We need a floor-standing vacuum oven for curing polyimide films on 200 mm wafers, for small chip and sensor fabs. They cure in ordinary ovens today and lose lots to oxygen, dust and solvent that drips back. The recipe is fixed by the resin: a hold at 200 °C, then an hour at 350 °C, sometimes at reduced pressure. One load is four 25-wafer cassettes, each 225 wide, 180 deep and 225 mm high, or 300 mm square trays at up to 20 kg a shelf. I want oxygen below 100 ppm before any heat, clean gas over the wafers, the solvent caught inside the machine, and a batch done in six hours.

It has to stand within 1.1 m wide, 1.6 m deep and 2.1 m high with everything that sticks out, weigh under 750 kg, and roll into place. The fab gives us a 32 A three-phase socket (400 V with neutral), nitrogen at 5 bar up to 120 L/min, and water at 3 bar up to 10 L/min, both in 8 mm tube. There's a G3/4 exhaust connection above it and an open drain behind that can take steam.

One person loads it. The door should latch with one hand, under 100 N, and swing past square. The oven mustn't tip with the door open and loaded shelves drawn out. Outside surfaces stay below 60 °C. The door can't open hot or under vacuum, and there's no heat without nitrogen. The emergency stop sits 600 to 1,700 mm above the floor. The vacuum pump must come out without dismantling the oven. We'll build about 60 a year. It's a mid-priced machine: cost counts, but a scrapped lot costs the customer more.

**Design reasoning**

**What the brief turns into**

Three load cases shape the oven.
- Full vacuum: 0.101 N/mm² on every wall.
- Slight overpressure while nitrogen purges: this tries to push the door open.
- Heat: 304 steel grows about 5.8 mm per metre on the way to 350 °C.

**Decisions**

1. **Pump and refill, then purge.** Flushing the 250 L vessel from air to 100 ppm takes about 250 × ln(2,090) = 1,900 L of nitrogen. Three pump-downs to 7 kPa, each refilled, leave 209,000 × (7/101)³ = 70 ppm for about 700 L.

2. **A rectangular vessel, 620 × 600 × 672 mm inside.** A round one carries vacuum better. Round the same rectangle it needs an 863 mm bore, and with its wall and 115 mm of wool each side it comes to 1,102 mm before skins and handle. Top, floor and sides are 4.76 mm plate with three ribs. The longest strip between supports is 160 mm: 0.101 × 160² / (2 × 4.76²) = 57 N/mm². Without ribs the same plate would see about 550 in plain bending, over twice its yield.

3. **Gas crosses the shelves from left to right.** Upward flow would carry the lower load's solvent over the upper one. A fan behind the work space drives gas over the heaters, past a water coil, through a 500 °C HEPA filter and a slotted wall, and edge-on between the wafers. The work space is 420 × 578 × 479 mm, 116 L. Each shelf takes two cassettes, one behind the other.

4. **Six heaters of 1.7 kW in the rear plenum.** About 200 kg of hot steel needs 200 × 0.5 × 330 = 33 MJ, or 54 minutes at 10.2 kW. Two heaters a phase draw 14.8 A.

5. **The fan has its own bearings, outside the wool.** A wheel on a lengthened 14 mm motor shaft would hang at least 220 mm out, past wool and seals, and resonate near 2,300 rpm, below its 2,800. A 25 mm shaft in two bearings puts the first critical speed at an estimated 4,250. Nitrogen enters along this shaft, so solvent is swept away from the water-cooled seals.

6. **Vacuum holds the door shut, and springs hold it against the purge.** A rigid door would have to meet the flange within a fraction of a millimetre. Here a 12.4 mm sealing plate floats on four springs of 760 N. Vacuum presses it on with 0.652 × 0.632 m² × 101 kPa = 42 kN, so hinges and latch carry only the springs' 3 kN and the door's weight. Bending gives about 79 N/mm². The springs hold 72 mbar. The exhaust ball lifts at 22 mbar, and a relief valve opens at 35 and passes the full purge at about 47.

7. **A cam hook latches the door.** It pulls a roller in by 4 mm against 1.5 kN. At 4 mm per radian that takes up to 6 N·m, or 62 N at the grip's middle, 97 mm out; with friction about 70 N. It rests 5° past dead centre. A locking switch holds a tongue on the hook.

8. **Hot parts can grow.** A 1.21 mm liner, welded to the shell only at the rear, keeps moving gas off most of the shell. The front feet locate the vessel and the rear ones slide. A water tube on narrow tabs draws about 3 W/K × 110 K = 330 W from the flange, which should then run near 135 °C beside its silicone cords.

9. **The vessel's surplus gas leaves through a water-cooled finned trap.** The vent pipe slopes back to it, and a glass vial below collects the solvent.

10. **Hot box above, services below.** A plinth of 50.8 mm square tube carries switchgear, the pump and the gas panel. The pump stands on a sled behind a rear hatch. A folded guard covers the ends of the steam drain and relief pipes at the rear: bare, the drain's end would reach about 100 °C, 40 above the limit. The fab's hoses leave through two holes in the guard. The drain's hose gives off about 0.0028 m² × 10 W/m²K × 75 K = 2.1 W inside it, which the guard's 0.016 m² sheds at some 13 K above the room.

**Making 60 a year**

- Sheet, ribs and most plates: laser cut, and folded where needed, with no press tools to pay off. Skins are 1.52 mm steel, powder coated but for a stainless fascia; hot ducts are 304.
- Frame: sawn tube, welded, then coated; threads in its tubes are rivet nuts set afterwards.
- Vessel: 304, welded and stress relieved. Only then is the flange faced from 19 to 17 mm and grooved, so weld distortion is cut away.
- Shaft, bearing block, trap and hubs: turned or milled. The shaft is hardened 420, ground at seats and seals; block and trap are aluminium, to carry heat to the water.
- Pipes: bent tube, with no joints inside the runs.

**Bought**

Scroll pump, 0.55 kW motor, bearings, lip seals, heaters, filter, wool, valves, sensors, door lock, touch panel, switchgear, and four levelling castors.

**Order of assembly**

1. Weld and coat the frame; set rivet nuts; fit castors.
2. Slide in switchgear, gas panel, and pump on its sled.
3. Finish the vessel, fit its heaters, leak test it, and lower it onto the floor wool, the mica pads and the shims that set its flange plumb.
4. Fit rear wool, bulkhead, left and roof wool, then fan cartridge, motor, wheel, filter, slotted walls and sensors.
5. Clamp up the vacuum line; fit the vent pipe, wiring and hoses.
6. Fit the right wool over the door lock's wires, then skins, roof and front cover.
7. Hang the door and set its frame to the flange by three screws, within ±2.5 mm.
8. Fit drain and relief pipes; close the panels, and screw the guard over the pipes' ends.

**Check against the brief**

| Target | Verdict |
|---|---|
| 350 °C cure | To be tested; work-space limiter at 400 °C; at reduced pressure, the shell's hot strength is open |
| Four cassettes, 300 mm trays | Met: shelves 415 × 455 mm for 225 × 360, 258 mm clear above each for 225 |
| 20 kg a shelf | Designed for 23 kg; to be tested hot |
| Oxygen below 100 ppm | 70 calculated, without leaks; to be tested |
| Clean gas, solvent caught | To be tested |
| Six-hour batch | To be tested; cooling is the uncertain part: the hour at 350 °C and 54 minutes of heating leave about 4.1 h for it, the purge and the 200 °C hold, and the coil's cooling time must be worked out before release |
| 1.1 × 1.6 × 2.1 m | Met: 976 × 1,415 × 1,882 mm overall |
| Under 750 kg, on wheels | Weight met by estimate: 560 to 640 kg; castors missed, as their load class leaves too little in reserve |
| 32 A socket | Met: 21 A in the busiest line |
| Nitrogen, water | About 102 and 8 L/min planned; to be tested |
| 8 mm tube, G3/4, open drain | Met at those ports; the pump's exhaust and the relief outlet, both at the rear, also need ducting, and the steam drain's hose needs lagging; the fab offers no such ducts and has still to be asked |
| Latch under 100 N | About 70 estimated; to be tested |
| Door past square | Met: 110° |
| No tipping | Met: with the front wheels swivelled back, door 100 kg × 0.45 m ahead of them, against 460 kg × about 0.51 m behind; evenly loaded shelves, drawn out, weigh only 13 mm ahead of them |
| Surfaces below 60 °C | Skins and the roof valve to be tested, as wool thins to 54 mm over the side ribs and vented gas may reach 65 °C; the steam drain's pipe end, at about 100 °C, is behind a guard that should stay within some 13 K of the room; the roof valve needs a guard too, which isn't drawn yet, and the skins over the ribs a heat sum |
| Door and heat interlocks | Wired; the controller's program, which must keep the door locked while hot or under vacuum, isn't in the model yet; to be tested |
| Stop at 600–1,700 mm | Met: 1,153 mm |
| Pump removable | Met, 330 mm wide through a 360 mm opening: hatch, exhaust pipe, two sled screws, clamps and a cable |
| Mid-priced | Not costed; parts and hours have still to be priced |

**Weak spots; seals, shell and castors stay open**

- The springs rock the vessel back by an estimated 1.8 mm at the upper seals; the door's setting, ±2.5 mm, takes it up.
- The hot seal face may bow 0.6 mm. That cuts the cords' squeeze locally from 19% to about 11%, so leak tests must be done hot; if the cords leak, softer ones must be fitted, which the same springs squeeze further.
- Vacuum stress in the shell's bends may reach 130 N/mm² locally. At 350 °C the proof strength of 304 is only about 105, so the bends, and the rear wall between its heater holes, must be worked out hot, and ribs or plate made heavier if they fail.
- With the door open and shelves out, one castor bears about 265 of its 300 kg, or some 285 if the oven comes to 640 kg. An uneven floor or someone leaning on the open door could use up the rest, so this one isn't accepted: before release, all four castors must come from a higher load class. Such castors commonly have bigger wheels and stand taller, so the make, and a plinth to suit its height, have still to be worked out. The model still has the 300 kg castors.
- Changing the filter means taking out the slotted wall first, then twelve screws.

design.py (build123d, millimetres) builds the pieces and their assembly, and ends with product, the parts list, where each made piece names the folder of its shop programs. Its other words: bodies: what moves as one, the first standing still; joins: how the copies of a body hold; joints: a tree, each at 0 in the pose drawn; stops: copies that meet at the end of a range; couples: gears, screws, belts and cables; springs: their two ends; order: each copy with the way it comes from, and how far; show: about six seconds of the product at work; carries: the load of its use; yearly: how many are made in a year; spec: the ratings, loads, sizes and flows of such a product; drives: what moves each axis; tools: tool points with their payload; harnesses: wires and cables with their ends, holds and runs, cut to length. Part 1 of 9:

FILE: design.py
"""Vacuum polyimide curing oven: a 120 L work space in a ribbed stainless vessel, pumped down, refilled with nitrogen and heated by filtered cross flow."""
import math
from itertools import pairwise

from build123d import *


# Ways that a piece's own +z can look. On the four walls its +y is up.
UP, DOWN, FRONT = Location(), Rot(180, 0, 0), Rot(90, 0, 0)
REAR, LEFT, RIGHT = Rot(0, 0, 180) * FRONT, Rot(0, 0, -90) * FRONT, Rot(0, 0, 90) * FRONT
BOTH = (-1, 1)
OUTWARD, INWARD = {-1: LEFT, 1: RIGHT}, {-1: RIGHT, 1: LEFT}
CUT = Mode.SUBTRACT

# ---- Stock
T, T_DUCT, T_PLATE, T_STRAP = 1.52, 1.21, 1.9, 3.42  # skins, stainless ducts, mounting plates, tapped straps; bends have r = t
SEAM = 0.2  # between two flanges at a welded corner
TUBE, TUBE_FLAT, BASE_WALL, POST_WALL, SLEEVE_D, SLEEVE_HOLE = 50.8, 25.4, 3, 2.5, 15.875, 16  # frame tube
M5_CLEAR, M6_CLEAR, M8_CLEAR, M10_CLEAR, M6_SINK, CLINCH_HOLE = 5.5, 6.6, 9, 11, 13.44, 6.4
RIVET_HOLE, RIVET_SINK, RIVET_L, RIVET_THREAD = 7, 9, 10, 5.5  # countersunk M5 rivet nuts in the frame, as set
M14_PANEL, M16_PANEL, M20_PANEL, M22_PANEL, M25_PANEL = 14.5, 16.5, 20.5, 22.5, 25.5  # holes for bushes, glands and control devices
G_EIGHTH, G_QUARTER, G_HALF, G_THREE_QUARTERS = 9.73, 13.16, 20.96, 26.44  # pipe threads, ISO 228
G_PITCH = {G_EIGHTH: 0.907, G_QUARTER: 1.337, G_HALF: 1.814, G_THREE_QUARTERS: 1.814}
GROMMET_HOLE, GROMMET_BORE, PIPE_GROMMET_HOLE, FAN_CUT = 22, 14, 36, 177  # cut-outs
FACED_T, EDGE = 12.4, 0.5  # 12.7 plate with one face ground for a seal; the usual chamfer
SHIM_T, PACKER_T = 0.91, 2  # gaps round what slides into a welded opening, filled at its screws

# ---- Cabinet; y = 0 is the face of the door
WIDTH, DEPTH, HEIGHT = 880, 1270, 1560
SIDE_X = WIDTH / 2
FACE_Y, PLINTH_Y, BEVEL = 98, 15, 42
CASTOR_H, CASTOR_X, CASTOR_INSET, CASTOR_TRAIL, WHEEL_R, LEVEL_X = 79, 398, 45, 39, 25, -8
CASTOR_TURNS, FOOT_LIFT, THUMB_ZS = (-40, 165, -20, 160), 10, (37, 57)
PAD, PAD_T = 60, 12.7
BASE_Z = CASTOR_H + PAD_T
BASE_TOP = BASE_Z + TUBE
FLOOR_Z = BASE_TOP + T
POST_X = SIDE_X - T - TUBE / 2
INNER_X = POST_X - TUBE / 2
FRONT_POST_Y, REAR_POST_Y = FACE_Y + T + TUBE_FLAT / 2, DEPTH - T - TUBE_FLAT / 2
BAY_Y0, BAY_Y1 = FRONT_POST_Y + TUBE_FLAT / 2, REAR_POST_Y - TUBE_FLAT / 2
POST_TOP = HEIGHT - T - TUBE_FLAT
DECK_Z, BULKHEAD_Y = 690, 876  # the hot box stands on the deck and ends at the bulkhead
DECK_UNDER, SIDE_RAIL_UNDER = DECK_Z - T - TUBE_FLAT, DECK_Z - T - TUBE
DECK_RAIL_Z, REAR_SPLIT_Z = DECK_UNDER + TUBE_FLAT / 2, DECK_UNDER + TUBE / 2
SKIN_LIP, SCREW_ROW = 24, 12
INFILL_X = SIDE_X - SKIN_LIP - 0.5  # roof, fascia and rear panels lie between the lips of the side skins
PANEL_Y, PANEL_L, PANEL_TOP, PANEL_LIP, PANEL_GAP = 700, 1016, 560, 15, 1.5
VENT_Z0, VENT_Z1, VENT_L, VENT_PITCH, VENT_RUN, VENT_W, VENT_FIRST = 457, 543, 950, 52, 213, 5, 268  # slanted slots
LATCH_Z, LATCH_POST_Y = 430, 748
COVER_TOP = 608
COVER_STRAP_T = 6.35
WINDOW_W, WINDOW_H, WINDOW_Z, WINDOW_LIP, TRAY_Y = 320, 200, 443, 11, 37
GAUGE_X, GAUGE_BEZEL, GAUGE_CASE, GAUGE_BACK, POINTER_PIVOT, POINTER_SWEEP = -69, 121, 114, 40, -34, 80
METER_XS, METER_W, METER_H, METER_D, METER_PORT = (40, 102), 24, 120, 20, 44
TOWER_Y, TOWER_JOINT, TOWER_D, TOWER_LAMPS, LENS_H, LENS_BORE = 148, 54, 73, 190, 40, 20
TOWER_FEED_Y, TOWER_FEED_D = 940, 14
RISER_Y, RISER_D, CHECK_D, CHECK_H = 490, 25.4, 38.1, 98
RISER_WALL, RISER_M, RISER_PITCH, RISER_RING_GAP, CHECK_THREAD, CHECK_PORT = 4, 24, 1.5, 2.4, 14, 17
CHECK_BORE, CHECK_THROAT, CHECK_SEAT, CHECK_PIN, BALL_D = 24.6, 14, 28, 56.5, 22

# ---- Door
DOOR_T, DOOR_Z = 92, 620
HINGE_LEAF, HINGE_H, KNUCKLE_R, KNUCKLE_H, HINGE_PIN, DOOR_SWING = 9, 100, 8, 58, 8, 110
CABINET_LEAF_W, DOOR_LEAF_W, LEAF_EDGE, LEAF_GAP, LEAF_CORNER, RIDGE_R, RIDGE_ROOT, BUSH_D, BUSH_FLANGE = 57, 43, 3, 10, 3.5, 13, 2, 10, 1
HINGE_X, HINGE_Y, HINGE_ZS = -SIDE_X - HINGE_LEAF, (DOOR_T + FACE_Y) / 2, (DOOR_Z + 140, HEIGHT - 140)
DOOR_SCREW_Y, KEEPER_Y, FIXING_PITCH = 66, 138, 35
BACKING_T, BACKING_W, DOOR_BAR_W, HINGE_GUSSET, HINGE_GUSSET_T = 9.525, 38.1, 76.2, 36, 4.76  # bars and gussets behind hinges and latch
HANDLE_Y, HANDLE_Z, LATCH_PLATE_T, HOOK_T, HUB_D, HUB_L, ROD_D, ROLLER_D, OVER_CENTRE = 62, 1058, 9.53, 6.35, 31.75, 13.35, 12.7, 25.4, 5
GRIP_X, GRIP_D, GRIP_L, GRIP_DROP = 484, 30, 65, 65
STOP_PIN_Y, STOP_PIN_D, STOP_PIN_OUT = 22, 8, 41
LATCH_PLATE_W, STOP_PIN_L, STOP_PIN_SEAT, STOP_PIN_CLEAR = 32, 55, 7.97, 8.5
CREST_OFFSET, CREST_TURN, RAMP_SHIFT, RAMP_TURN, FINGER_W, FINGER_TIP = 13, 20, 10.3, 72, 32, 14  # the hook's cam: 70 N at the grip draw 1,500 N
HOOK_BOSS, HOOK_DEEP, HOOK_TAIL, HUB_SPIGOT = 17, 47, 27, 19
PIVOT_D, PIVOT_BUSH_D, PIVOT_BUSH_L, BUSH_SUNK = 12, 14, 15, 0.5  # bush in the hub, HK1212 in the roller
NEEDLE_BEARING_BORE = 12  # shaft diameter, inside the needles
NEEDLE_BEARING_OD = 18  # outside diameter, once pressed in
NEEDLE_BEARING_L = 12  # width
NEEDLE_BEARING_NEEDLE = 2  # needle diameter
NEEDLE_BEARING_N = 17  # needles
NEEDLE_BEARING_WALL = 1.0  # cup wall
DOOR_SETTING, SETTING_BAR, NUT_BAR_L, SETTING_LUG_L, SETTING_REACH, SETTING_OFF, KEY_HOLE = 2.5, 19.05, 84, 25, 30, 12, 8  # the door's frame is set to the flange
ROLLER_BORE, ROD_SLOT, ROD_SEAT, ROD_BEND, ROD_PITCH, ROD_THREAD, GRIP_THREAD = 12.5, 12.8, 3, 20, 1.954, 30, 33
POD_X, POD_W, POD_D, POD_Z0, POD_KNEE, POD_Z1, POD_R = -298, 260, 50, 1107, 1490, 1517, 5
POD_VENTS, POD_VENT_Z, POD_VENT_PITCH, POD_VENT_Y = 10, 1342, 10.5, -16
POD_RAIL_L, POD_RAIL_W, POD_RAIL_H, POD_PEG_X, POD_PEG_Y, POD_SLOT = 230, 19.05, 12.7, 80, -12, 8.8  # the pod is fixed from below to two rails
SEAT_W, SEAT_L, SEAT_Z, SEAT_TILT, SOFFIT_Z = 224, 170, 1219, 7, 1412
SCREEN_W, SCREEN_H, SCREEN_CUT_W, SCREEN_CUT_H, SCREEN_BACK, SCREEN_UP, GLASS_W, GLASS_H = 208, 152, 192, 138, 26, 80, 201, 99
STOP_Z, GUARD_D, GUARD_H = 1153, 68, 33
DOOR_ELBOW_Y, DOOR_ELBOW_Z, DOOR_ELBOW_OUT, DOOR_ELBOW_DROP = 68, 664, 21, 78
BASE_ELBOW_Y, BASE_ELBOW_Z, BASE_ELBOW_OUT, BASE_ELBOW_DROP = 142, 484, 17, 36
ELBOW_D, CONDUIT_D = 28, 18.5
DOOR_TUBE_Y, FLOAT_SPAN, FLOAT_SHOULDER, SEAL_GAP, PLATE_REACH = 17, 250, 30, 0.5, 1.5  # the sealing plate floats on four sprung bosses
GUIDE_HOLE, GUIDE_SLOT, GUIDE_WIDE, BOSS_D, BOSS_THREAD, POST_D, POST_THREAD = 12.3, 17, 16, 19.05, 20, 12.7, 12
DOOR_FRAME_X, STIFFENER_L = SIDE_X - T - SHIM_T, 750
SPRING_WIRE, SPRING_D, SPRING_COILS, SPRING_FREE = 5, 32, 4.5, 55  # 760 N as fitted: the four hold 72 mbar, with the give of the door tubes
PLUG_DEPTH, PLUG_GAP, SHIELDS, SHIELD_T, SHIELD_INSET, SHIELD_SLOT, COLLAR_TUBE, COLLAR_WALL = 29, 12, 3, 0.61, 3, 16.5, 19.05, 3
PAN_SPIGOT, PAN_PLAY, PAN_GROWTH, PAN_WASHER_D, PAN_WASHER_T, PAN_LOCK_T = 9, 0.3, 2.5, 20, 1.5, 1.8  # the inner pan floats under its washers
SHIELD_GAP = round((PLUG_DEPTH - T_DUCT - SHIELDS * SHIELD_T) / (SHIELDS + 1), 2)

# ---- Vessel and what it holds
VESSEL_W, VESSEL_H, VESSEL_Z, VESSEL_R, SHELL_T, PLATE_T, FLANGE_T, FLANGE_STOCK = 620, 600, 1100, 10, 4.76, 12.7, 17, 19.05
FLANGE_W, PLATE_W, GROOVES, GROOVE_W, GROOVE_DEEP = 60, 55, (16, 40), 7.6, 6  # measured outward from the vessel's inside
SHELL_Y, WALL_Y = FACE_Y + FLANGE_T, 770
WALL_BACK = WALL_Y + FACED_T
LINER_GAP, LINER_R, LINER_Y, LINER_RING_T = 9.525, 3, 131, 3.04  # behind the liner the shell warms gradually, from 135 C at the flange
LINER_W, LINER_H = (size - 2 * (LINER_GAP + T_DUCT) for size in (VESSEL_W, VESSEL_H))
PLATE_FACE = FACE_Y - SEAL_GAP
PLATE_BACK = PLATE_FACE - FACED_T
BOSS_END = DOOR_TUBE_Y - PLATE_REACH + FLOAT_SHOULDER
SPRING_L, PLATE_GIVE = PLATE_BACK - DOOR_TUBE_Y - TUBE_FLAT, round(FLOAT_SHOULDER - TUBE_FLAT - PLATE_REACH, 1)
RIB_YS, RIB_T, RIB_W = (275, 440, 605), 9.53, 65
FOOT_W, FOOT_H, FOOT_REACH, FOOT_PAD_L, FOOT_PAD_T, FOOT_WEB_H, FOOT_WEB_T = 46, 100, 33, 40, 6, 165, 3.42
FOOT_X = VESSEL_W / 2 + SHELL_T + FOOT_WEB_T + FOOT_W / 2
FOOT_BUSH_D, FOOT_BUSH_BORE, FOOT_SLOT, FOOT_HOLE, FOOT_PLAY, FOOT_SHIM_T, FOOT_SHIM_HOLE = 12.7, 8.2, 17.5, 18.5, 0.2, 1.9, 8.5
BEAM_YS = (RIB_YS[0] + FOOT_REACH, RIB_YS[2] + FOOT_REACH)
PIPE_D, PIPE_WALL, TUBE_WALL, PIPE_BEND, FEED_SOCKET = 6.35, 0.9, 1.2, 24, 5
RIM_D, RIM_W, RIM_END_Y, GUARD_END_Y = 9.525, 28, 192, 225  # water tube behind the door seals; the ends are staggered for a spanner
RIM_STRIP_H, RIM_STRIP_T, RIM_TABS, RIM_TAB_W, RIM_TAB_H, RIM_TAB_PITCH = 9, 3.04, 4, 32, 5, 160  # 3 W/K in all: the flange stays warm, and its seals under 200 C
FEED_D, CHANNEL_W, CHANNEL_DEEP, GASKET_WALL = 4, 6.35, 1.5, 1  # drillings and channel for the guard gas between the hollow seals
COIL_D, COIL_X, COIL_PASSES, COIL_PITCH, COIL_Y0, COIL_Y1, COMB_Y = 12.7, -283, 8, 70, 200, 720, 270
COIL_SLEEVE_L, COIL_SLEEVE_BORE, COIL_SLEEVE_D, COIL_SLEEVE_FOOT, COIL_SLEEVE_TAPER, COIL_SLEEVE_NOSE = 119, 19, 25.4, 17, 10, 5
HEATER_PITCH, HEATER_ZS, HEATER_YS, HEATER_TOP, HEATER_D, HEATER_COMB_Z = 36, (830, 880), (698, 738), 1380, 11.2, 1320
HEATER_XS = [-55 - HEATER_PITCH * k for k in range(6)]
HEATERS_X = (HEATER_XS[0] + HEATER_XS[-1]) / 2
C_RING_D, C_RING_H, DISC_SPRING_H = 21, 1.3, 1.95  # seals of the heaters' bushes, and the springs under their nuts, as pressed
LINK_Y, LINK_W, LINK_T, LUG_T, EARTH_POST_L = 907, 12, 1.52, 0.8, 120  # bars on the heaters' terminals
HOOD_W, HOOD_Y, HOOD_Z0, HOOD_Z1, HOOD_LIP = 220, 945, 795, 908, 22
STUB_BORE, STUB_CORE_L, QUARTER_CORE, QUARTER_PORT, EIGHTH_CORE, EIGHTH_PORT, HALF_CORE, HALF_PORT = 6.5, 80, 11.8, 13, 8.8, 9, 19, 14.5
TAIL_Y, STUB_Y, STUB_D, KF_Y = 915, 895, 19.05, 905  # where tubes, G1/4 stubs and clamp flanges end behind the bulkhead
TAPS_X, TAPS_Z, CLIP_WAY = 48, 1114, 16  # the filter gauge's two hoses lie in twin clips; they rise from their ports, so that condensate runs back
PROBE_D, SWITCH_LEG_L = 6, 80
SKIN_PROBE_D, SKIN_PROBE_Z, SKIN_PROBE_LEG, SKIN_PROBE_BEND, BAND_W, BAND_T, BAND_RISES = 1.5, 1240, 60, 8, 8, 0.25, (22, 52)  # thin probes, banded along two sheaths
WATCHED_XS = {"heater limit": HEATER_XS[5], "heater watch": HEATER_XS[2]}  # the last and hottest sheath, and one on another line
SKIN_PORTS = {name: (x + (HEATER_D + SKIN_PROBE_D) / 2, SKIN_PROBE_Z) for name, x in WATCHED_XS.items()}
PORTS = {**SKIN_PORTS, "high tap": (COIL_X, VESSEL_Z - COIL_PITCH), "low tap": (HEATER_XS[3] - HEATER_PITCH / 2, 1000), "control": (20, 1270),
         "work limit": (100, 1270), "oxygen": (100, 1345), "filter": (COIL_X, VESSEL_Z + COIL_PITCH), "vented": (185, 1270)}
DUCT_Y, BAFFLE_Y, FAN_WALL_Y, FILTER_WALL_X, SUPPLY_X, RETURN_X = 136, 615, 670, -255, -160, 260
DUCT_ZS, DUCT_POST_XS, CLEAT_X = (VESSEL_Z - 200, VESSEL_Z + 200), (HEATER_XS[1] - HEATER_PITCH / 2, 232), LINER_W / 2 - 10
BAFFLE_POST_L, BAFFLE_POST_FLATS, BAFFLE_POST_STUD = FAN_WALL_Y - BAFFLE_Y - 2 * T_DUCT, 11.112, 10
FILTER_Y, FILTER_L, FILTER_H, FILTER_T, FILTER_GASKET, FILTER_EAR, FILTER_SIDE_EAR, SEAT_BAR = 380, 440, 520, 78, 3, 23, 14, 12.7
PACK_L, PACK_H, PLEATS, PLEAT_TIP = FILTER_L - 30, FILTER_H - 30, 41, 8  # 2.8 m2 of glass fibre paper
SHELF_ZS, SHELF_W, SHELF_L, SHELF_H, SHELF_PULL = (830, 1110), 415, 455, 20, 300
WORK_X = (SUPPLY_X + RETURN_X) / 2
SHELF_Y = BAFFLE_Y - T_DUCT - SHELF_L / 2
WOOL_X, WOOL_Y0, WOOL_Y1, WOOL_TOP = 430, 165, BULKHEAD_Y, 1530
SHELL_X, SHELL_Z0, SHELL_Z1 = VESSEL_W / 2 + SHELL_T, VESSEL_Z - VESSEL_H / 2 - SHELL_T, VESSEL_Z + VESSEL_H / 2 + SHELL_T

# ---- Fan drive. Its pieces have z along the shaft, from the front of the bearing block toward the motor.
FAN_X, FAN_D, FAN_EYE, FAN_BLADES, FAN_WIDE, FAN_DISC_T = 140, 250, 160, 12, 46, 2.28
INLET_D, INLET_RIM, INLET_R, INLET_H, GUSSET_FOOT, GUSSET_HEAD = 150, 195, 9, 14, 70, 46
BLOCK_Y, BLOCK, BLOCK_L, BLOCK_BOLTS, NECK_D, LANTERN_L, LANTERN_T = 893, 101.6, 121, 80, 50.8, 75, 8
BLOCK_FOOT, BLOCK_HEAD, BLOCK_WAIST, LANTERN_D, LANTERN_WAIST, WAIST_ROOT = 30, 16, 70, 100, 64, 3
SHAFT_D, BEARING_D, BEARING_W, BEARING_ZS, LIP_SEAL_D, LIP_SEAL_ZS = 25, 47, 12, (24, 102), 40, (4, 15)  # first critical speed 4,250 rpm
LIP_SEAL_W, GREASE_D, PURGE_D, PURGE_DEEP, PURGE_R, PURGE_HOLE, PURGE_VALVE_H = 7, 32, 60, 1.5, 27, 5, 40  # all nitrogen enters ahead of the shaft seals
NECK_WALL, BLOCK_MOUTH, BLOCK_GROOVE, LANTERN_BORES, LANTERN_WINDOW = 3, 30, (65, 73, 2.3), (41, 50), (11, 47)
WAVE_OD, WAVE_ID, WAVE_T, WAVE_H = 46.6, 39.2, 0.6, 2.2  # wave washer at its working height, 90 N
HUB_BORE, HUB_KEY_TOP, KEY_L, SHAFT_THREAD, CENTRE_D = 20, 12.8, 20, 18, 4
HUB_SEAT, COUPLING_SEAT, COLLAR_D, RELIEF_W, RELIEF_DEEP = 19.97, 14, 30, 2, 0.3
HUB_Z0, DISC_Z, HUB_Z1, COUPLING_Z = -177, -167, -143, BLOCK_L + 4
WHEEL_SLEEVE_D, WHEEL_SLEEVE_BORE, WHEEL_SLEEVE_L = 15.875, 8.2, HUB_Z1 - HUB_Z0 - 1
LANTERN_FLOOR, MOTOR_Z, WATER_X, WATER_Z = BLOCK_L + 3, BLOCK_L + LANTERN_L, 29, 14
WATER_L = BLOCK / 2 + WATER_X + 3
KEYS = [(6, 6.5, HUB_Z1 - 13), (5, 4, COUPLING_Z + 12.5)]  # DIN 6885: width, floor above the axis, middle

# ---- Fan motor IEC 71 B14
MOTOR_P = 105  # flange diameter
MOTOR_LA = 11  # flange thickness
MOTOR_BOLTS = 85  # bolt circle M, four holes at 45 degrees
MOTOR_HOLE = 6  # thread of the holes in B14, clear hole in B5
MOTOR_N = 70  # spigot diameter j6
MOTOR_T = 2.5  # spigot height
MOTOR_NECK = 105  # diameter behind the flange
MOTOR_D = 14  # shaft diameter
MOTOR_E = 30  # shaft length from the flange's face
MOTOR_F = 5  # key width
MOTOR_GA = 16  # shaft's underside to the key's top
MOTOR_KEY = 20  # key length
MOTOR_TAP = 5  # centre thread in the shaft's end
MOTOR_AC = 138  # housing diameter over the fins
MOTOR_LB = 213  # length behind the flange's face
MOTOR_AD = 112  # axis to the top of the terminal box
MOTOR_BOX = 94  # terminal box width and length
MOTOR_GLAND = 18  # length of the cable gland
COWL_GAP = 4  # round the cowl, in the rear panel

# ---- Vacuum line. Clamp flanges to ISO 2861: rim, recess, tube, bore.
KF = {16: (30, 17.2, 20, 16), 40: (55, 41.2, 44.5, 40), 50: (75, 52.2, 57, 50)}
KF_GAP, VALVE_A, HOSE_L, TRAP_A, TRAP_D, TRAP_DROP = 3.9, 65, 250, 75, 88.9, 150
VALVE_D, VALVE_SEAT, VALVE_STEM, VALVE_PISTON, PISTON_Z, VALVE_LIFT = 64, 34, 12, 54, 140, 16
TRAP_TOP, TRAP_LID, TRAP_PORT, TRAP_SOCKET, TRAP_GROOVE, TRAP_STUB_BORE, VENT_FACE, VENT_SPOT, RELIEF_OFFSET, SPOOL_L = 41, 16, 30, 9, 5, 36, 28, 2.5, 13, 140
TRAP_HEAD, TRAP_ROOT, TRAP_PITCH, JACKET_D, JACKET_Z0, JACKET_Z1, JACKET_SPOT, JACKET_FACE, HEADER_W, HEADER_DEEP = 48, 60, 9, 107.95, -121, -35, 1, 17, 10, 8
TRAP_GROOVE_ZS = [JACKET_Z0 + TRAP_PITCH * k for k in range(1, 9)]
CORE_D, CORE_Z0, CORE_Z1, CORE_WEB, CORE_SLOTS, CORE_SLOT, CORE_PITCH, CORE_PILOT_D, CORE_PILOT_L = 50.04, -140, -24, 4, 11, 2.4, 4, 49.7, 24  # 0.11 m2 of cold fins
PUMP_H, PUMP_INLET, PUMP_EXHAUST, PUMP_FEET, BUFFER_H = 380, -173, -78, (240, 231), 15
SLED_T, SLED_W, SLED_Y0, SLED_Y1, SLED_GRIP, GUIDE_ANGLE, GUIDE_WALL = 6.35, 290, 600, 1225, 75, 12.7, 3  # the pump slides out on a sled
VACUUM_X, PIRANI_Z = 260, 1345
VACUUM_Z = FLOOR_Z + SLED_T + BUFFER_H + PUMP_H + HOSE_L + 2 * KF_GAP + VALVE_A
TRAP_Y = KF_Y + KF_GAP + TRAP_A
PUMP_X, PUMP_Y = VACUUM_X - TRAP_A - KF_GAP - VALVE_A, TRAP_Y + PUMP_INLET
EXHAUST_X, EXHAUST_Z, EXHAUST_D, EXHAUST_WALL, EXHAUST_BEND = 0, 630, 25.4, 2, 45
HATCH_X, HATCH_W, HATCH_Z0, HATCH_Z1, HATCH_LAP = 110, 360, BASE_TOP - 10, 652, 18  # the pump leaves through this opening, which has no sill
VENT_PIPE_D, VENT_BEND, VENT_PIPE_Y, VENT_PIPE_Z, VENT_FALL, VENT_FITTING_L = 19.05, 38, 1115, 1490, 12, 42  # from the trap to the roof
RELIEF_L, TUBE_SOCKET, RISER_L, RISER_SOCKET = 62, 18, 29, 10
DRAIN_BEND, DRAIN_Y, RELIEF_Y, SADDLE_X, SADDLE_WAY, SADDLE_H, UNION_WEB, PIPE_OUT = 32, 1085, 1060, 340, 15, 12, 8, 30  # the coil's drain and the relief pipe leave at the rear
DRAIN_GUARD_W, DRAIN_GUARD_H, DRAIN_GUARD_D, DRAIN_GUARD_FIXING = 92, 48, 42, 37  # over their ends: the drain's reaches 100 C

# ---- Electrics
BOARD_X, BOARD_Y0, BOARD_Y1, RAIL_L, RAIL_H = -230, 200, 1180, 400, 7.5
RAILS = {"control": (460, 470), "terminals": (485, 260), "power": (970, 470)}
WIREWAY_ZS, WIREWAY_L, BAY_DUCT_L, BAY_DUCT_X, BAY_DUCT_Z, SLOT_PITCH = (365, 580), 920, 680, -335, 1430, 20
WIRE_BEND = 20  # of screened pairs and the heaters' bundle
GEAR = {  # width, height, depth, shoulder, screws on each shoulder, front
    "End stop": (8, 44, 30, 24, 0), "Power supply": (40, 125, 113, 100, 4, "vents"), "Controller": (110, 100, 70, 52, 20, "lamps"),
    "Thermocouple module": (45, 100, 70, 52, 8, "lamps"), "Analogue module": (45, 100, 70, 52, 9, "lamps"),
    "Temperature limiter": (22.5, 100, 110, 80, 4, "dial"), "Safety relay": (22.5, 100, 110, 80, 4, "lamps"),
    "Main breaker": (53.4, 85, 68, 44, 3, "lever"), "Heater breaker": (53.4, 85, 68, 44, 3, "lever"), "Branch breaker": (17.8, 85, 68, 44, 1, "lever"),
    "Contactor": (45, 85, 97, 68, 4, "vents"), "Terminal": (6.2, 47.7, 42, 31.5, 1), "Earth terminal": (6.2, 47.7, 42, 31.5, 1), "Neutral block": (43.4, 47.7, 42, 31.5, 5)}
ROWS = {"control": ["Power supply", "Controller", "Thermocouple module", "Analogue module", *["Temperature limiter"] * 2, "Safety relay"],
        "terminals": [*["Earth terminal"] * 2, "Neutral block", *["Terminal"] * 2, *["Earth terminal"] * 2, *["Terminal"] * 19, "Earth terminal"],
        "power": ["Main breaker", "Heater breaker", *["Branch breaker"] * 4, *["Contactor"] * 3]}
SINK_W, SINK_H, SINK_T, RELAY_L, RELAY_W, RELAY_H, RELAY_POLES = 190, 110, 50, 60, 45, 23, 25.4
ENTRY_Z, CAGE_W, CAGE_H, CAGE_L, CAGE_END = 29, 4.4, 7, 9, GEAR["Terminal"][1] / 2 - 0.8  # where a wire is clamped in a rail terminal
LOCK_W, LOCK_L, LOCK_DEEP, LOCK_ARM, LOCK_SPIGOT, LOCK_SPIGOT_L, LOCK_WIRES_X = 40, 190, 42, 144, 14, 5, 402  # the lock holds a tongue on the handle's hook
TONGUE_W, TONGUE_T, TONGUE_IN, TONGUE_FOOT_L, TONGUE_FOOT_W, TONGUE_PITCH = 14, 3, 22, 40, 16, 24
CANOPY_X, CANOPY_Y, CANOPY_LIP = -190, 1205, 15  # a tongue of the deck keeps drips off the switchgear
INLET_PLATE, INLET_CUT, SOCKET_M, SOCKET_L, JACK_SUNK = 75, 56, 22, 28, 4  # mains inlet to IEC 60309, 32 A; data sockets for 22 mm holes

# ---- Gas and water
GAS_X, GAS_Y0, GAS_Y1, GAS_KNEE, GAS_CRANK = 296, 170, 900, 540, 36
MANIFOLD_BAR, MANIFOLD_L, GALLERY_L, SWITCH_H, FLOW_SWITCH_H, PUSH_IN_H, ELBOW_RISE, ELBOW_REACH = 31.75, 110, 98, 42, 48, 20, 14, 28
HOSE_D, HOSE_BEND, HOSE_OFF, WAY_PITCH, HOLDER_L, HOLDER_W, HOLDER_T = 8, 40, 20, 11, 108, 16, 4  # ports and holders keep a hose HOSE_OFF from their plate
HOSE_X, HOSE_Y, HOSE_Z = GAS_X + HOSE_OFF, BULKHEAD_Y + T + HOSE_OFF, DECK_UNDER - HOSE_OFF  # on the gas plate, on the bulkhead, under the deck
HOLDER_WAYS, HOLDER_X = [WAY_PITCH * (k - 2.5) for k in range(6)], HOSE_X + WAY_PITCH / 2
WAY_XS = [HOLDER_X + way for way in HOLDER_WAYS]
SUPPLY_ZS = [235 + 5 * WAY_PITCH * k for k in range(3)]  # nitrogen, water in, water out
LOW_RUN_Z, HIGH_RUN_Z, FEED_RUN_Z = 735, 960, 1200  # hoses cross the bulkhead: nitrogen, the shaft seals' water, the coil's feed
REGULATOR_RISE = 45  # room for its bowl to come off

# ---- Weld stud M6 to ISO 13918
WELD_STUD_M, WELD_STUD_PITCH, WELD_STUD_L, WELD_STUD_FLANGE, WELD_STUD_H, WASHER_T = 6, 1, 12, 7.5, 1, 1.6

# ---- Places of units
CASTORS = [Pos(s * CASTOR_X, y, 0) for y in (PLINTH_Y + CASTOR_INSET, DEPTH - CASTOR_INSET) for s in BOTH]
SWIVELS = [place * Rot(0, 0, turn) for place, turn in zip(CASTORS, CASTOR_TURNS)]
CASTOR_AXLE, CASTOR_JACK = Pos(CASTOR_TRAIL, 0, WHEEL_R) * FRONT, Pos(LEVEL_X, 0, 0)
HINGES = [Pos(HINGE_X, HINGE_Y, z) for z in HINGE_ZS]
HINGE_GUSSETS = [Pos(T + BACKING_T - SIDE_X, BAY_Y0, z + s * (HINGE_H / 2 - HINGE_GUSSET_T)) for z in HINGE_ZS for s in BOTH]
LATCH_PLATES = [Pos(x, y, HANDLE_Z) * RIGHT for x, y in ((SIDE_X, HANDLE_Y), (SIDE_X - T, KEEPER_Y))]  # the keeper's plate is let through the skin, to clear the hook
HANDLE, KEEPER = (place * Pos(0, 0, LATCH_PLATE_T + 0.15) for place in LATCH_PLATES)
STOP_PIN = Pos(SIDE_X, STOP_PIN_Y, HANDLE_Z + (ROD_D + STOP_PIN_D) / 2) * RIGHT
NUT_BARS = [Pos(s * (DOOR_FRAME_X - BACKING_T), y, z) * Rot(0, -90 * s, 0) for s, y, z in (*[(-1, DOOR_SCREW_Y, z) for z in HINGE_ZS], (1, HANDLE_Y, HANDLE_Z))]
SETTING_SCREW = Pos(-FIXING_PITCH / 2, SETTING_BAR / 2, SETTING_OFF) * REAR
SETTING_SCREWS, SETTING_LUGS = ([bar * place for bar in NUT_BARS] for place in (SETTING_SCREW, Pos(-FIXING_PITCH / 2, -SETTING_REACH, 0)))
STIFFENERS = [Pos(0, DOOR_TUBE_Y, VESSEL_Z + s * (FLOAT_SPAN - (TUBE + TUBE_FLAT) / 2)) for s in BOTH]
SCREEN = Pos(POD_X, -POD_D, SEAT_Z) * Rot(90 - SEAT_TILT, 0, 0) * Pos(0, SCREEN_UP, 0)
SCREEN_CLAMPS = [Rot(0, 0, turn) * Pos(x, SCREEN_CUT_H / 2, -T) for turn in (0, 180) for x in (-70, 70)]
STOP = Pos(POD_X, -POD_D, STOP_Z) * FRONT
POD_GROMMET = Pos(-392, 0, 1180) * FRONT
DOOR_ELBOW = Pos(-SIDE_X, DOOR_ELBOW_Y, DOOR_ELBOW_Z) * LEFT
BASE_ELBOW = Pos(-SIDE_X, BASE_ELBOW_Y, BASE_ELBOW_Z) * LEFT
GAUGE = Pos(GAUGE_X, TRAY_Y, WINDOW_Z) * FRONT
POINTER = GAUGE * Pos(0, POINTER_PIVOT, 0) * Rot(0, 0, POINTER_SWEEP / 2)
NEEDLE, METER_FLOAT = Pos(0, -METER_PORT, METER_D), Pos(0, -30, 13)
METERS = [Pos(x, TRAY_Y, WINDOW_Z) * FRONT for x in METER_XS]
METER_PORTS = [place * Pos(0, s * METER_PORT, 0) for place in METERS for s in BOTH]
PANELS = [Pos(s * SIDE_X, PANEL_Y, (BASE_TOP + PANEL_TOP) / 2) * OUTWARD[s] for s in BOTH]
PANEL_LATCHES = [Pos(s * SIDE_X, PANEL_Y, LATCH_Z) * OUTWARD[s] * Rot(0, 0, 90 - 90 * s) for s in BOTH]
TOWER = Pos(POST_X - SCREW_ROW, TOWER_Y, HEIGHT)
CHECK = Pos(0, RISER_Y, HEIGHT + 2)
RISER = CHECK * Pos(0, 0, CHECK_THREAD - RISER_L)
SEAT_RING_Z = CHECK_SEAT - 0.7
BALL_Z = SEAT_RING_Z + math.sqrt((BALL_D / 2 + 1.1) ** 2 - 9 ** 2)  # vacuum draws the ball 0.4 into its 15 x 3 O-ring
BALL_LIFT = round(CHECK_PIN - 1.5 - BALL_Z - BALL_D / 2, 2)
FLOATS = [(s * FLOAT_SPAN, VESSEL_Z + k * FLOAT_SPAN) for k in BOTH for s in BOTH]
SHIELD_YS = [PLATE_FACE + k * (SHIELD_GAP + SHIELD_T) for k in range(SHIELDS + 1)]
SHIELD_COLLARS = [Pos(x, y, z) * REAR for y in SHIELD_YS for x, z in FLOATS]
DUCT_POSTS = [(x, z) for x in DUCT_POST_XS for z in DUCT_ZS]
COIL_ZS = [VESSEL_Z + (k - (COIL_PASSES - 1) / 2) * COIL_PITCH for k in range(COIL_PASSES)]
COIL_TAILS = [Pos(COIL_X, TAIL_Y, z) * REAR for z in (COIL_ZS[0], COIL_ZS[-1])]
COIL_OUT, COIL_IN = COIL_TAILS
COIL_SLEEVES = [place * Pos(0, 0, WALL_Y - TAIL_Y) for place in COIL_TAILS]
LINER_HALVES = [Pos(0, 0, VESSEL_Z) * Rot(0, turn, 0) for turn in (0, 180)]
LINER_SKIDS = [Pos(x, LINER_Y + 10, VESSEL_Z - (VESSEL_H - LINER_GAP) / 2) * REAR for x in (FILTER_WALL_X, SUPPLY_X, RETURN_X)]
RIM_STRIPS = [Pos(0, SHELL_Y, VESSEL_Z) * Rot(0, 90 * side, 0) * Pos(0, 0, (VESSEL_H, VESSEL_W)[side % 2] / 2 + RIM_W) for side in range(4)]
PROBE_BANDS = [Pos(x, HEATER_YS[1], SKIN_PROBE_Z + rise) for x in WATCHED_XS.values() for rise in BAND_RISES]
BREAKER_PORT = Pos(0, 20, ELBOW_RISE) * REAR
HEATER_ENDS = [(x, z) for x in HEATER_XS for z in HEATER_ZS]
STAR_BAR = Pos(HEATERS_X, LINK_Y, HEATER_ZS[1]) * REAR
PHASE_LINKS = [Pos(x - HEATER_PITCH / 2, LINK_Y, HEATER_ZS[0]) * REAR for x in HEATER_XS[::2]]
PHASE_LUGS = [place * Pos(HEATER_PITCH / 2, 0, LINK_T) for place in PHASE_LINKS]
STAR_LUG = Pos(HEATER_XS[3], LINK_Y + LINK_T, HEATER_ZS[1]) * REAR * Rot(0, 0, 35)
LINK_NUTS = [*[place * Pos(0, 0, LUG_T) for place in PHASE_LUGS], *[place * Pos(-HEATER_PITCH, 0, 0) for place in PHASE_LUGS],
             *[Pos(x, LINK_Y + LINK_T + (LUG_T if x == HEATER_XS[3] else 0), HEATER_ZS[1]) * REAR for x in HEATER_XS]]
EARTH_POST = Pos(-10, WALL_BACK, 820) * REAR
RIM_TAILS = [Pos(WAY_XS[way], RIM_END_Y, HOSE_Z + ELBOW_RISE) * DOWN for way in (0, 4)]
GUARD_TAIL = Pos(WAY_XS[2], GUARD_END_Y, HOSE_Z + ELBOW_RISE) * DOWN
ELBOW_MOUTH = Pos(0, -ELBOW_REACH, ELBOW_RISE) * FRONT
STUBS = {name: Pos(x, STUB_Y, z) * REAR for name, (x, z) in PORTS.items()}
TAPS = {name: STUBS[name] * Rot(0, 0, 180) for name in ("high tap", "low tap")}
VENTED_SWITCH = STUBS["vented"] * Pos(0, 0, SWITCH_LEG_L)
FILTER = Pos(FILTER_WALL_X, FILTER_Y, VESSEL_Z) * RIGHT
SHELVES = [Pos(WORK_X, SHELF_Y, z + SHELF_H) for z in SHELF_ZS]
FAN = Pos(FAN_X, BLOCK_Y, VESSEL_Z) * REAR
WHEEL = FAN * Pos(0, 0, DISC_Z - FAN_DISC_T)
COUPLING_HUBS = [FAN * Pos(0, 0, COUPLING_Z), FAN * Pos(0, 0, COUPLING_Z + 66) * Rot(0, 180, 0)]
MOTOR = FAN * Pos(0, 0, MOTOR_Z) * Rot(0, 180, 0)
MOTOR_ENTRY = Pos(-MOTOR_BOX / 2 - MOTOR_GLAND, MOTOR_AD - 25, -95) * LEFT
WATER_PORTS = [Pos(s * WATER_X, -BLOCK / 2, WATER_Z) * FRONT for s in BOTH] + [Pos(BLOCK / 2, WATER_X, WATER_Z) * RIGHT]
PURGE_PORT, PURGE_OUTLET = Pos(0, -BLOCK / 2, WATER_Z) * FRONT, Pos(0, -PURGE_R, 0) * DOWN
LIP_SEALS = [Pos(0, 0, LIP_SEAL_ZS[0] + LIP_SEAL_W) * DOWN, Pos(0, 0, LIP_SEAL_ZS[1])]  # back to back: one lip faces the nitrogen, the other the air
WHEEL_SLEEVE = FAN * Pos(0, 0, HUB_Z0 - SHELL_T) * DOWN
PUMP = Pos(PUMP_X, PUMP_Y, FLOOR_Z + SLED_T + BUFFER_H) * Rot(0, 0, -90)
BUFFERS = [Pos(PUMP_X + s * PUMP_FEET[1] / 2, PUMP_Y + k * PUMP_FEET[0] / 2, FLOOR_Z + SLED_T) for k in BOTH for s in BOTH]
SLED_GUIDES = [Pos(PUMP_X + s * (SLED_W / 2 + 1 + GUIDE_WALL), (SLED_Y0 + SLED_Y1) / 2, FLOOR_Z + GUIDE_ANGLE) * Rot(0, 0, 90 + 90 * s) * DOWN for s in BOTH]
TRAP = Pos(VACUUM_X, TRAP_Y, VACUUM_Z)
TRAP_HEADERS = [(s, TRAP_GROOVE_ZS[low], TRAP_GROOVE_ZS[high] + TRAP_GROOVE) for s, low, high in ((1, 0, 3), (1, 4, 7), (-1, 0, 7))]  # side, foot and head: water in, out, and across
JACKET_PORTS = [Pos(JACKET_D / 2 - JACKET_SPOT, 0, (low + high) / 2) * RIGHT * Rot(0, 0, turn) for (_, low, high), turn in zip(TRAP_HEADERS, (0, 180))]
ANGLE_VALVE = Pos(PUMP_X + VALVE_A, TRAP_Y, VACUUM_Z) * LEFT * Rot(0, 0, -90)
PILOT_PORT = Pos(ANGLE_VALVE.position.X - PISTON_Z + 8, TRAP_Y, VACUUM_Z + VALVE_D / 2 + 6) * Rot(0, 0, 90)
VENT_PORT, RELIEF_PORT = Pos(0, TRAP_D / 2 - VENT_SPOT, 0) * REAR, Pos(*polar(RELIEF_OFFSET, -45), TRAP_TOP)  # behind the baffle, and ahead of it
SADDLE = Pos(SADDLE_X, REAR_POST_Y, DECK_UNDER + TUBE + SADDLE_H)
DRAIN_END, RELIEF_END = (Pos(SADDLE_X + s * SADDLE_WAY, DEPTH + PIPE_OUT, SADDLE.position.Z) * REAR for s in BOTH)
DRAIN_GUARD = Pos(SADDLE_X, DEPTH + DRAIN_GUARD_D, SADDLE.position.Z) * REAR
KF40_JOINTS = [Pos(VACUUM_X, KF_Y + KF_GAP / 2, VACUUM_Z) * REAR * Rot(0, 0, 90), ANGLE_VALVE * Pos(0, 0, -KF_GAP / 2) * Rot(0, 0, 180),
               Pos(PUMP_X, TRAP_Y, VACUUM_Z - VALVE_A - KF_GAP / 2) * Rot(0, 0, 90),
               *[PUMP * Pos(x, 0, PUMP_H + KF_GAP / 2) * Rot(0, 0, turn) for x, turn in ((PUMP_INLET, 180), (PUMP_EXHAUST, 0))]]
SPOOL_JOINT, VIAL_JOINT = KF50_JOINTS = [TRAP * Pos(0, 0, -TRAP_DROP - KF_GAP / 2 - k * (SPOOL_L + KF_GAP)) * Rot(0, 0, -90) for k in (0, 1)]
PIRANI_JOINT = Pos(VACUUM_X, KF_Y + KF_GAP / 2, PIRANI_Z) * REAR * Rot(0, 0, 90)
LOCK = Pos(SIDE_X, HANDLE_Y + LOCK_ARM, HANDLE_Z - TONGUE_IN / 2) * RIGHT
LOCK_ENTRY, LOCK_GROMMET = Pos(0, LOCK_L - 40, 0) * DOWN, Pos(INNER_X - 22, WOOL_Y0, DECK_Z)
TONGUE = Pos(LOCK_ARM, HOOK_TAIL / 2 - HOOK_DEEP, HOOK_T)
DIN_RAILS = {name: Pos(BOARD_X, y, z) * LEFT for name, (y, z) in RAILS.items()}
ON_RAIL = {name: [] for name in GEAR}
for rail_name, row in ROWS.items():
    edge = 30 - RAIL_L / 2
    for name in ("End stop", *row, "End stop"):
        ON_RAIL[name].append(DIN_RAILS[rail_name] * Pos(edge + GEAR[name][0] / 2, 0, 0))
        edge += GEAR[name][0]
WIREWAYS = [Pos(BOARD_X, (BOARD_Y0 + BOARD_Y1) / 2, z) * LEFT for z in WIREWAY_ZS]
INVERTER, SINK = Pos(BOARD_X, 840, 250) * LEFT, Pos(BOARD_X, 1040, 250) * LEFT
RELAYS = [Pos(x, 0, SINK_T) * Rot(0, 0, -90) for x in (-55, 0, 55)]
GAS_VALVES = [Pos(GAS_X, y, z) * RIGHT * Rot(0, 0, turn)
              for y, z, turn in ((270, 320, 90), (270, 375, 90), (404, 440, 0), (756, 440, 0))]  # purge, hold, guard gas, coil water
PILOT_VALVE = Pos(GAS_X, 462, 440) * RIGHT
VALVE_IN, VALVE_OUT, VALVE_LEAD = Pos(0, -28, HOSE_OFF) * FRONT, Pos(0, 28, HOSE_OFF) * REAR, Pos(-15, 0, 55) * LEFT
REGULATOR, REGULATOR_PORTS = Pos(GAS_X, 590, SUPPLY_ZS[0] + REGULATOR_RISE) * RIGHT, [Pos(s * 25, 0, HOSE_OFF) * OUTWARD[s] for s in BOTH]
MANIFOLDS = [Pos(GAS_X, 215, 460) * RIGHT * Rot(0, 0, 90),
             *[Pos(GAS_X, y, z) * RIGHT for y, z in zip((400, 730, 822), SUPPLY_ZS)]]  # metered nitrogen, nitrogen supply, water supply, water return
MANIFOLD_END, MANIFOLD_TOPS = Pos(MANIFOLD_L / 2, 0, HOSE_OFF) * RIGHT, [Pos(2 * WAY_PITCH * k - 40, MANIFOLD_BAR / 2, HOSE_OFF) * REAR for k in range(4)]
OUTLETS = dict(zip(("spare 1", "spare 2", "hold metered", "purge metered", "purge", "hold", "guard gas", "pilot", "rim feed", "seal feed", "spare 3", "coil feed",
                    "rim return", "spare 4", "seal return", "bleed"), [place * top for place in MANIFOLDS for top in MANIFOLD_TOPS]))
PLAIN_OUTLETS = ["hold metered", "purge metered", "purge", "hold", "pilot", "rim feed", "seal feed"]
PLUGGED_OUTLETS, WATCHED_OUTLETS = ["spare 1", "spare 2", "spare 3", "spare 4", "bleed"], ["rim return", "seal return"]
FLOW_SWITCH_LEAD, NITROGEN_SWITCH = Pos(0, 13, 26) * REAR, MANIFOLDS[0] * MANIFOLD_END * Rot(0, 0, 90)
HOLDER_YS = (*[y - 15 for y in BEAM_YS], BULKHEAD_Y)  # beside the bolts of the vessel's feet
DECK_HOLDERS = [Pos(HOLDER_X, y, DECK_UNDER) * DOWN for y in HOLDER_YS]  # hoses run along the y of a holder or clip
DECK_CLIPS = [Pos(TAPS_X, y, DECK_UNDER) * DOWN for y in HOLDER_YS]
PLATE_HOLDERS = [*[Pos(GAS_X, OUTLETS[name].position.Y - HOLDER_WAYS[way], 490) * RIGHT for name, way in (("rim feed", 2), ("rim return", 0))],
                 Pos(GAS_X, GAS_Y1 - 20, SUPPLY_ZS[0] - HOLDER_WAYS[0]) * RIGHT * Rot(0, 0, 90)]
BAY_HOLDERS = [Pos(HOLDER_X, BULKHEAD_Y + T, 800) * REAR * Rot(0, 0, 180), Pos(230, BULKHEAD_Y + T, HIGH_RUN_Z - HOLDER_WAYS[3]) * REAR * Rot(0, 0, 90)]
BAY_CLIPS = [*[Pos(x, BULKHEAD_Y + T, z) * REAR * Rot(0, 0, 90)
               for z, xs in ((LOW_RUN_Z + CLIP_WAY, (190,)), (TAPS_Z, (-120,)), (FEED_RUN_Z + CLIP_WAY, (220, 30, -160))) for x in xs],
             *[Pos(x, BULKHEAD_Y + T, z) * REAR * Rot(0, 0, 180) for x, z in ((TAPS_X, 830), (TAPS_X, 1020), (FAN_X - CLIP_WAY, 850), (WAY_XS[5] - CLIP_WAY, 1060))]]
HOLDERS, CLIPS = DECK_HOLDERS + PLATE_HOLDERS + BAY_HOLDERS, DECK_CLIPS + BAY_CLIPS

BAY_DUCTS = [Pos(BAY_DUCT_X, BULKHEAD_Y + T, BAY_DUCT_Z - 30 - BAY_DUCT_L / 2) * REAR * Rot(0, 0, 90), Pos(BAY_DUCT_X - 20 + BAY_DUCT_L / 2, BULKHEAD_Y + T, BAY_DUCT_Z) * REAR]
BOARD_GROMMETS = [Pos(BOARD_X, y, z) * LEFT for y, z in ((520, 172), (580, 172), (945, 325))]  # valves, pump, heaters
GAS_GROMMET, DECK_GLAND = Pos(GAS_X, 520, 172) * RIGHT, Pos(BAY_DUCT_X, BULKHEAD_Y + 44, DECK_Z)
TIES_ON = {  # cables run along the y of a mount
    "Rear rail-1": {f"cabinet fan {k}": Pos(x, BAY_Y1, REAR_SPLIT_Z) * FRONT * Rot(0, 0, 90) for k, x in ((1, 10), (2, -150))},
    "Rear post-1": {f"motor {k}": Pos(-POST_X, BAY_Y1, z) * FRONT for k, z in enumerate((260, 400, 540, 860, 1005, 1150, 1295, 1440), 1)},
    "Rear top rail-1": {f"motor {k}": Pos(x, BAY_Y1, POST_TOP - 8) * FRONT * Rot(0, 0, -90) for k, x in enumerate((-330, -195, -60), 9)},
    "Floor pan-1": {"motor floor": Pos(-370, 1080, FLOOR_Z), "mains": Pos(-310, 900, FLOOR_Z) * Rot(0, 0, 180),
                    **{f"neutral {k}": Pos(BOARD_X - 15, y, FLOOR_Z) for k, y in enumerate((730, 860), 1)},
                    "door 1": Pos(-320, 290, FLOOR_Z), "door 2": Pos(-300, 410, FLOOR_Z) * Rot(0, 0, -20),
                    **{f"valves {k}": Pos(x, 520, FLOOR_Z) * Rot(0, 0, -90) for k, x in enumerate((-140, 35, 210), 1)}},
    "Lock rail-1": {f"lock {k}": Pos(x, BAY_Y0, DECK_UNDER) * DOWN * Rot(0, 0, 90) for k, x in enumerate((250, 75, -100), 4)},
    "Front post-2": {f"lock {k}": Pos(LOCK_WIRES_X, BAY_Y0, z) * REAR * Rot(0, 0, 180) for k, z in enumerate((1130, 960, 790), 1)},
    "Gear plate-1": {f"heaters {k}": Pos(BOARD_X + T_PLATE, 945, z) * RIGHT for k, z in ((1, 410), (2, 570))},
    "Gas plate-1": {"gas riser": Pos(GAS_X, 520, 290) * RIGHT, "nitrogen flow": Pos(GAS_X, 320, 480) * RIGHT * Rot(0, 0, 180),
                    **{f"gas {k}": Pos(GAS_X, y, 390) * RIGHT * Rot(0, 0, -90) for k, y in enumerate((350, 480, 630), 1)}},
    "Hinge bar-1": {f"pod {k}": Pos(BACKING_T - DOOR_FRAME_X, 55, z) * RIGHT * Rot(0, 0, 180) for k, z in enumerate((1095, 995, 895), 1)}}
TIE_MOUNTS = {name: place for mounts in TIES_ON.values() for name, place in mounts.items()}
TIE_MOUNT_H = 6
CABINET_FAN, ISOLATOR, MAINS_INLET = Pos(200, DEPTH, 860) * REAR, Pos(-310, DEPTH, 610) * REAR, Pos(-310, DEPTH, 230) * REAR
NETWORK_SOCKET, USB_SOCKET = Pos(BOARD_X - 45, DEPTH, WIREWAY_ZS[0]) * REAR, Pos(POD_X + POD_W / 2, -POD_D / 2, STOP_Z + 12) * RIGHT
RESET_BUTTON, RESET_L = USB_SOCKET * Pos(0, -33, 0), 14
NETWORK_JACK = Pos(-39, JACK_SUNK - GEAR["Controller"][1] / 2, 45) * FRONT
UNIONS = [Pos(350, DEPTH, z) * REAR for z in SUPPLY_ZS]
EXHAUST_GROMMET = Pos(EXHAUST_X, DEPTH + T, EXHAUST_Z) * REAR

# ---- Screws: each place is the face under the head, with z toward the tool
POST_ZS, REAR_ZS, LOW_ZS, ROOF_YS, ACROSS = (650, 935, 1220, 1505), (750, 1000, 1250, 1500), (180, 400, 620), (250, 570, 890, 1210), (-260, 0, 260)
SKIN_FRONT_SCREWS = [Pos(s * (POST_X + SCREW_ROW), FACE_Y, z) * FRONT for s in BOTH for z in POST_ZS]
SKIN_REAR_SCREWS = [Pos(s * (POST_X + SCREW_ROW), DEPTH, z) * REAR for s in BOTH for z in LOW_ZS + REAR_ZS]
SKIN_TOP_SCREWS = [Pos(s * (POST_X + SCREW_ROW), y, HEIGHT) for s in BOTH for y in ROOF_YS]
FASCIA_SCREWS = [Pos(s * (POST_X - SCREW_ROW), FACE_Y, z) * FRONT for s in BOTH for z in POST_ZS]
ROOF_FRONT_SCREWS = [Pos(x, FACE_Y + 16, HEIGHT) for x in ACROSS]
ROOF_SCREWS = ROOF_FRONT_SCREWS + [Pos(x, REAR_POST_Y, HEIGHT) for x in ACROSS] + [Pos(s * (POST_X - SCREW_ROW), y, HEIGHT) for s in BOTH for y in ROOF_YS]
REAR_PANEL_SCREWS = [Pos(s * (POST_X - SCREW_ROW), DEPTH, z) * REAR for s in BOTH for z in REAR_ZS] + [Pos(x, DEPTH, z) * REAR for x in ACROSS
        for z in (REAR_SPLIT_Z + SCREW_ROW, POST_TOP)]
SERVICE_SCREWS = [Pos(s * (POST_X - SCREW_ROW), DEPTH, z) * REAR for s in BOTH for z in LOW_ZS] + [Pos(x, DEPTH, REAR_SPLIT_Z - SCREW_ROW) * REAR for x in ACROSS]
BULKHEAD_SCREWS = [Pos(s * (INNER_X - PACKER_T - T), BULKHEAD_Y + TUBE_FLAT / 2, z) * INWARD[s] for s in BOTH for z in (760, 1110, 1460)]
COVER_ZS, COVER_ACCESS = (190, 360, 530), 10
COVER_SCREWS = [Pos(s * (POST_X + SCREW_ROW), FACE_Y + T + POST_WALL, z) * REAR for s in BOTH for z in COVER_ZS]
TRAY_STUDS = [Pos(s * (WINDOW_W / 2 + 18), PLINTH_Y + T, WINDOW_Z + k * 85) * REAR for s in BOTH for k in BOTH]
EARTH_STUDS = [Pos(-330, 45, DOOR_Z + T), Pos(-360, 566, FLOOR_Z), Pos(EARTH_POST.position.X, BULKHEAD_Y + TUBE / 2, DECK_RAIL_Z) * REAR,
               *[Pos(s * (SIDE_X - T), 520, 300) * INWARD[s] for s in BOTH]]  # welded: door, frame, vessel's strap, side panels
PANEL_STUDS = [Pos(-215, DEPTH, 560) * FRONT, Pos(-260, DEPTH, 860) * FRONT, *[Pos(s * 375, 330, BASE_TOP) for s in BOTH],
               Pos(-260, 1080, DECK_Z - T)]  # clinched: service panel, rear panel, and the frame's ends of the leads to the side and rear panels
EARTH_WASHERS = [place * Pos(0, 0, rise) for places, rise in ((EARTH_STUDS, WELD_STUD_H), (PANEL_STUDS, T)) for place in places]
EARTH_LUGS, VESSEL_LUG = [place * Pos(0, 0, WASHER_T) for place in EARTH_WASHERS], EARTH_POST * Pos(0, 0, EARTH_POST_L)
BAY_DUCT_HOLES = [Pos(s * (BAY_DUCT_L / 2 - 90), 0, 2) for s in BOTH]
BAY_DUCT_NUTS = [place * hole for place in BAY_DUCTS for hole in BAY_DUCT_HOLES]
HOLDER_HOLES, CLIP_HOLE = [Pos(s * (HOLDER_L - HOLDER_W) / 2, 0, HOLDER_T) for s in BOTH], Pos(0, 0, HOLDER_T)
HOLDER_SCREWS = [screw for holder, clip in zip(DECK_HOLDERS, DECK_CLIPS) for screw in (*[holder * hole for hole in HOLDER_HOLES], clip * CLIP_HOLE)]
PLATE_HOLDER_NUTS = [place * hole for place in PLATE_HOLDERS for hole in HOLDER_HOLES]
BAY_HOLDER_NUTS = [place * hole for place in BAY_HOLDERS for hole in HOLDER_HOLES] + [place * CLIP_HOLE for place in BAY_CLIPS]
HOOD_NUTS = [Pos(HEATERS_X + s * 45, BULKHEAD_Y + 2 * T, HOOD_Z1 + HOOD_LIP - 9) * REAR for s in BOTH]
HATCH_SCREWS = [Pos(HATCH_X + s * (HATCH_W + HATCH_LAP) / 2, DEPTH + T, z) * REAR for s in BOTH for z in LOW_ZS]
INLET_HOLES = [Pos(s * 30, k * 30, 6) for s in BOTH for k in BOTH]
INLET_SCREWS = [MAINS_INLET * hole for hole in INLET_HOLES]
GAUGE_SCREWS = [Pos(0, s * 30, -GAUGE_BACK - T) * DOWN for s in BOTH]
TOWER_SCREWS = [TOWER * Pos(0, s * 21, 4) for s in BOTH]
FIXINGS = (-FIXING_PITCH, 0, FIXING_PITCH)
CABINET_HINGE_SCREWS = [Pos(HINGE_X, KEEPER_Y, z + k) * LEFT for z in HINGE_ZS for k in FIXINGS]
DOOR_HINGE_SCREWS = [Pos(HINGE_X, DOOR_SCREW_Y, z + k) * LEFT for z in HINGE_ZS for k in FIXINGS]
LATCH_SCREWS = [place * Pos(0, s * FIXING_PITCH, LATCH_PLATE_T) for place in LATCH_PLATES for s in BOTH]
DOOR_SHIMS = [*[Pos(-DOOR_FRAME_X, DOOR_SCREW_Y, z) * LEFT for z in HINGE_ZS], Pos(DOOR_FRAME_X, HANDLE_Y, HANDLE_Z) * RIGHT]
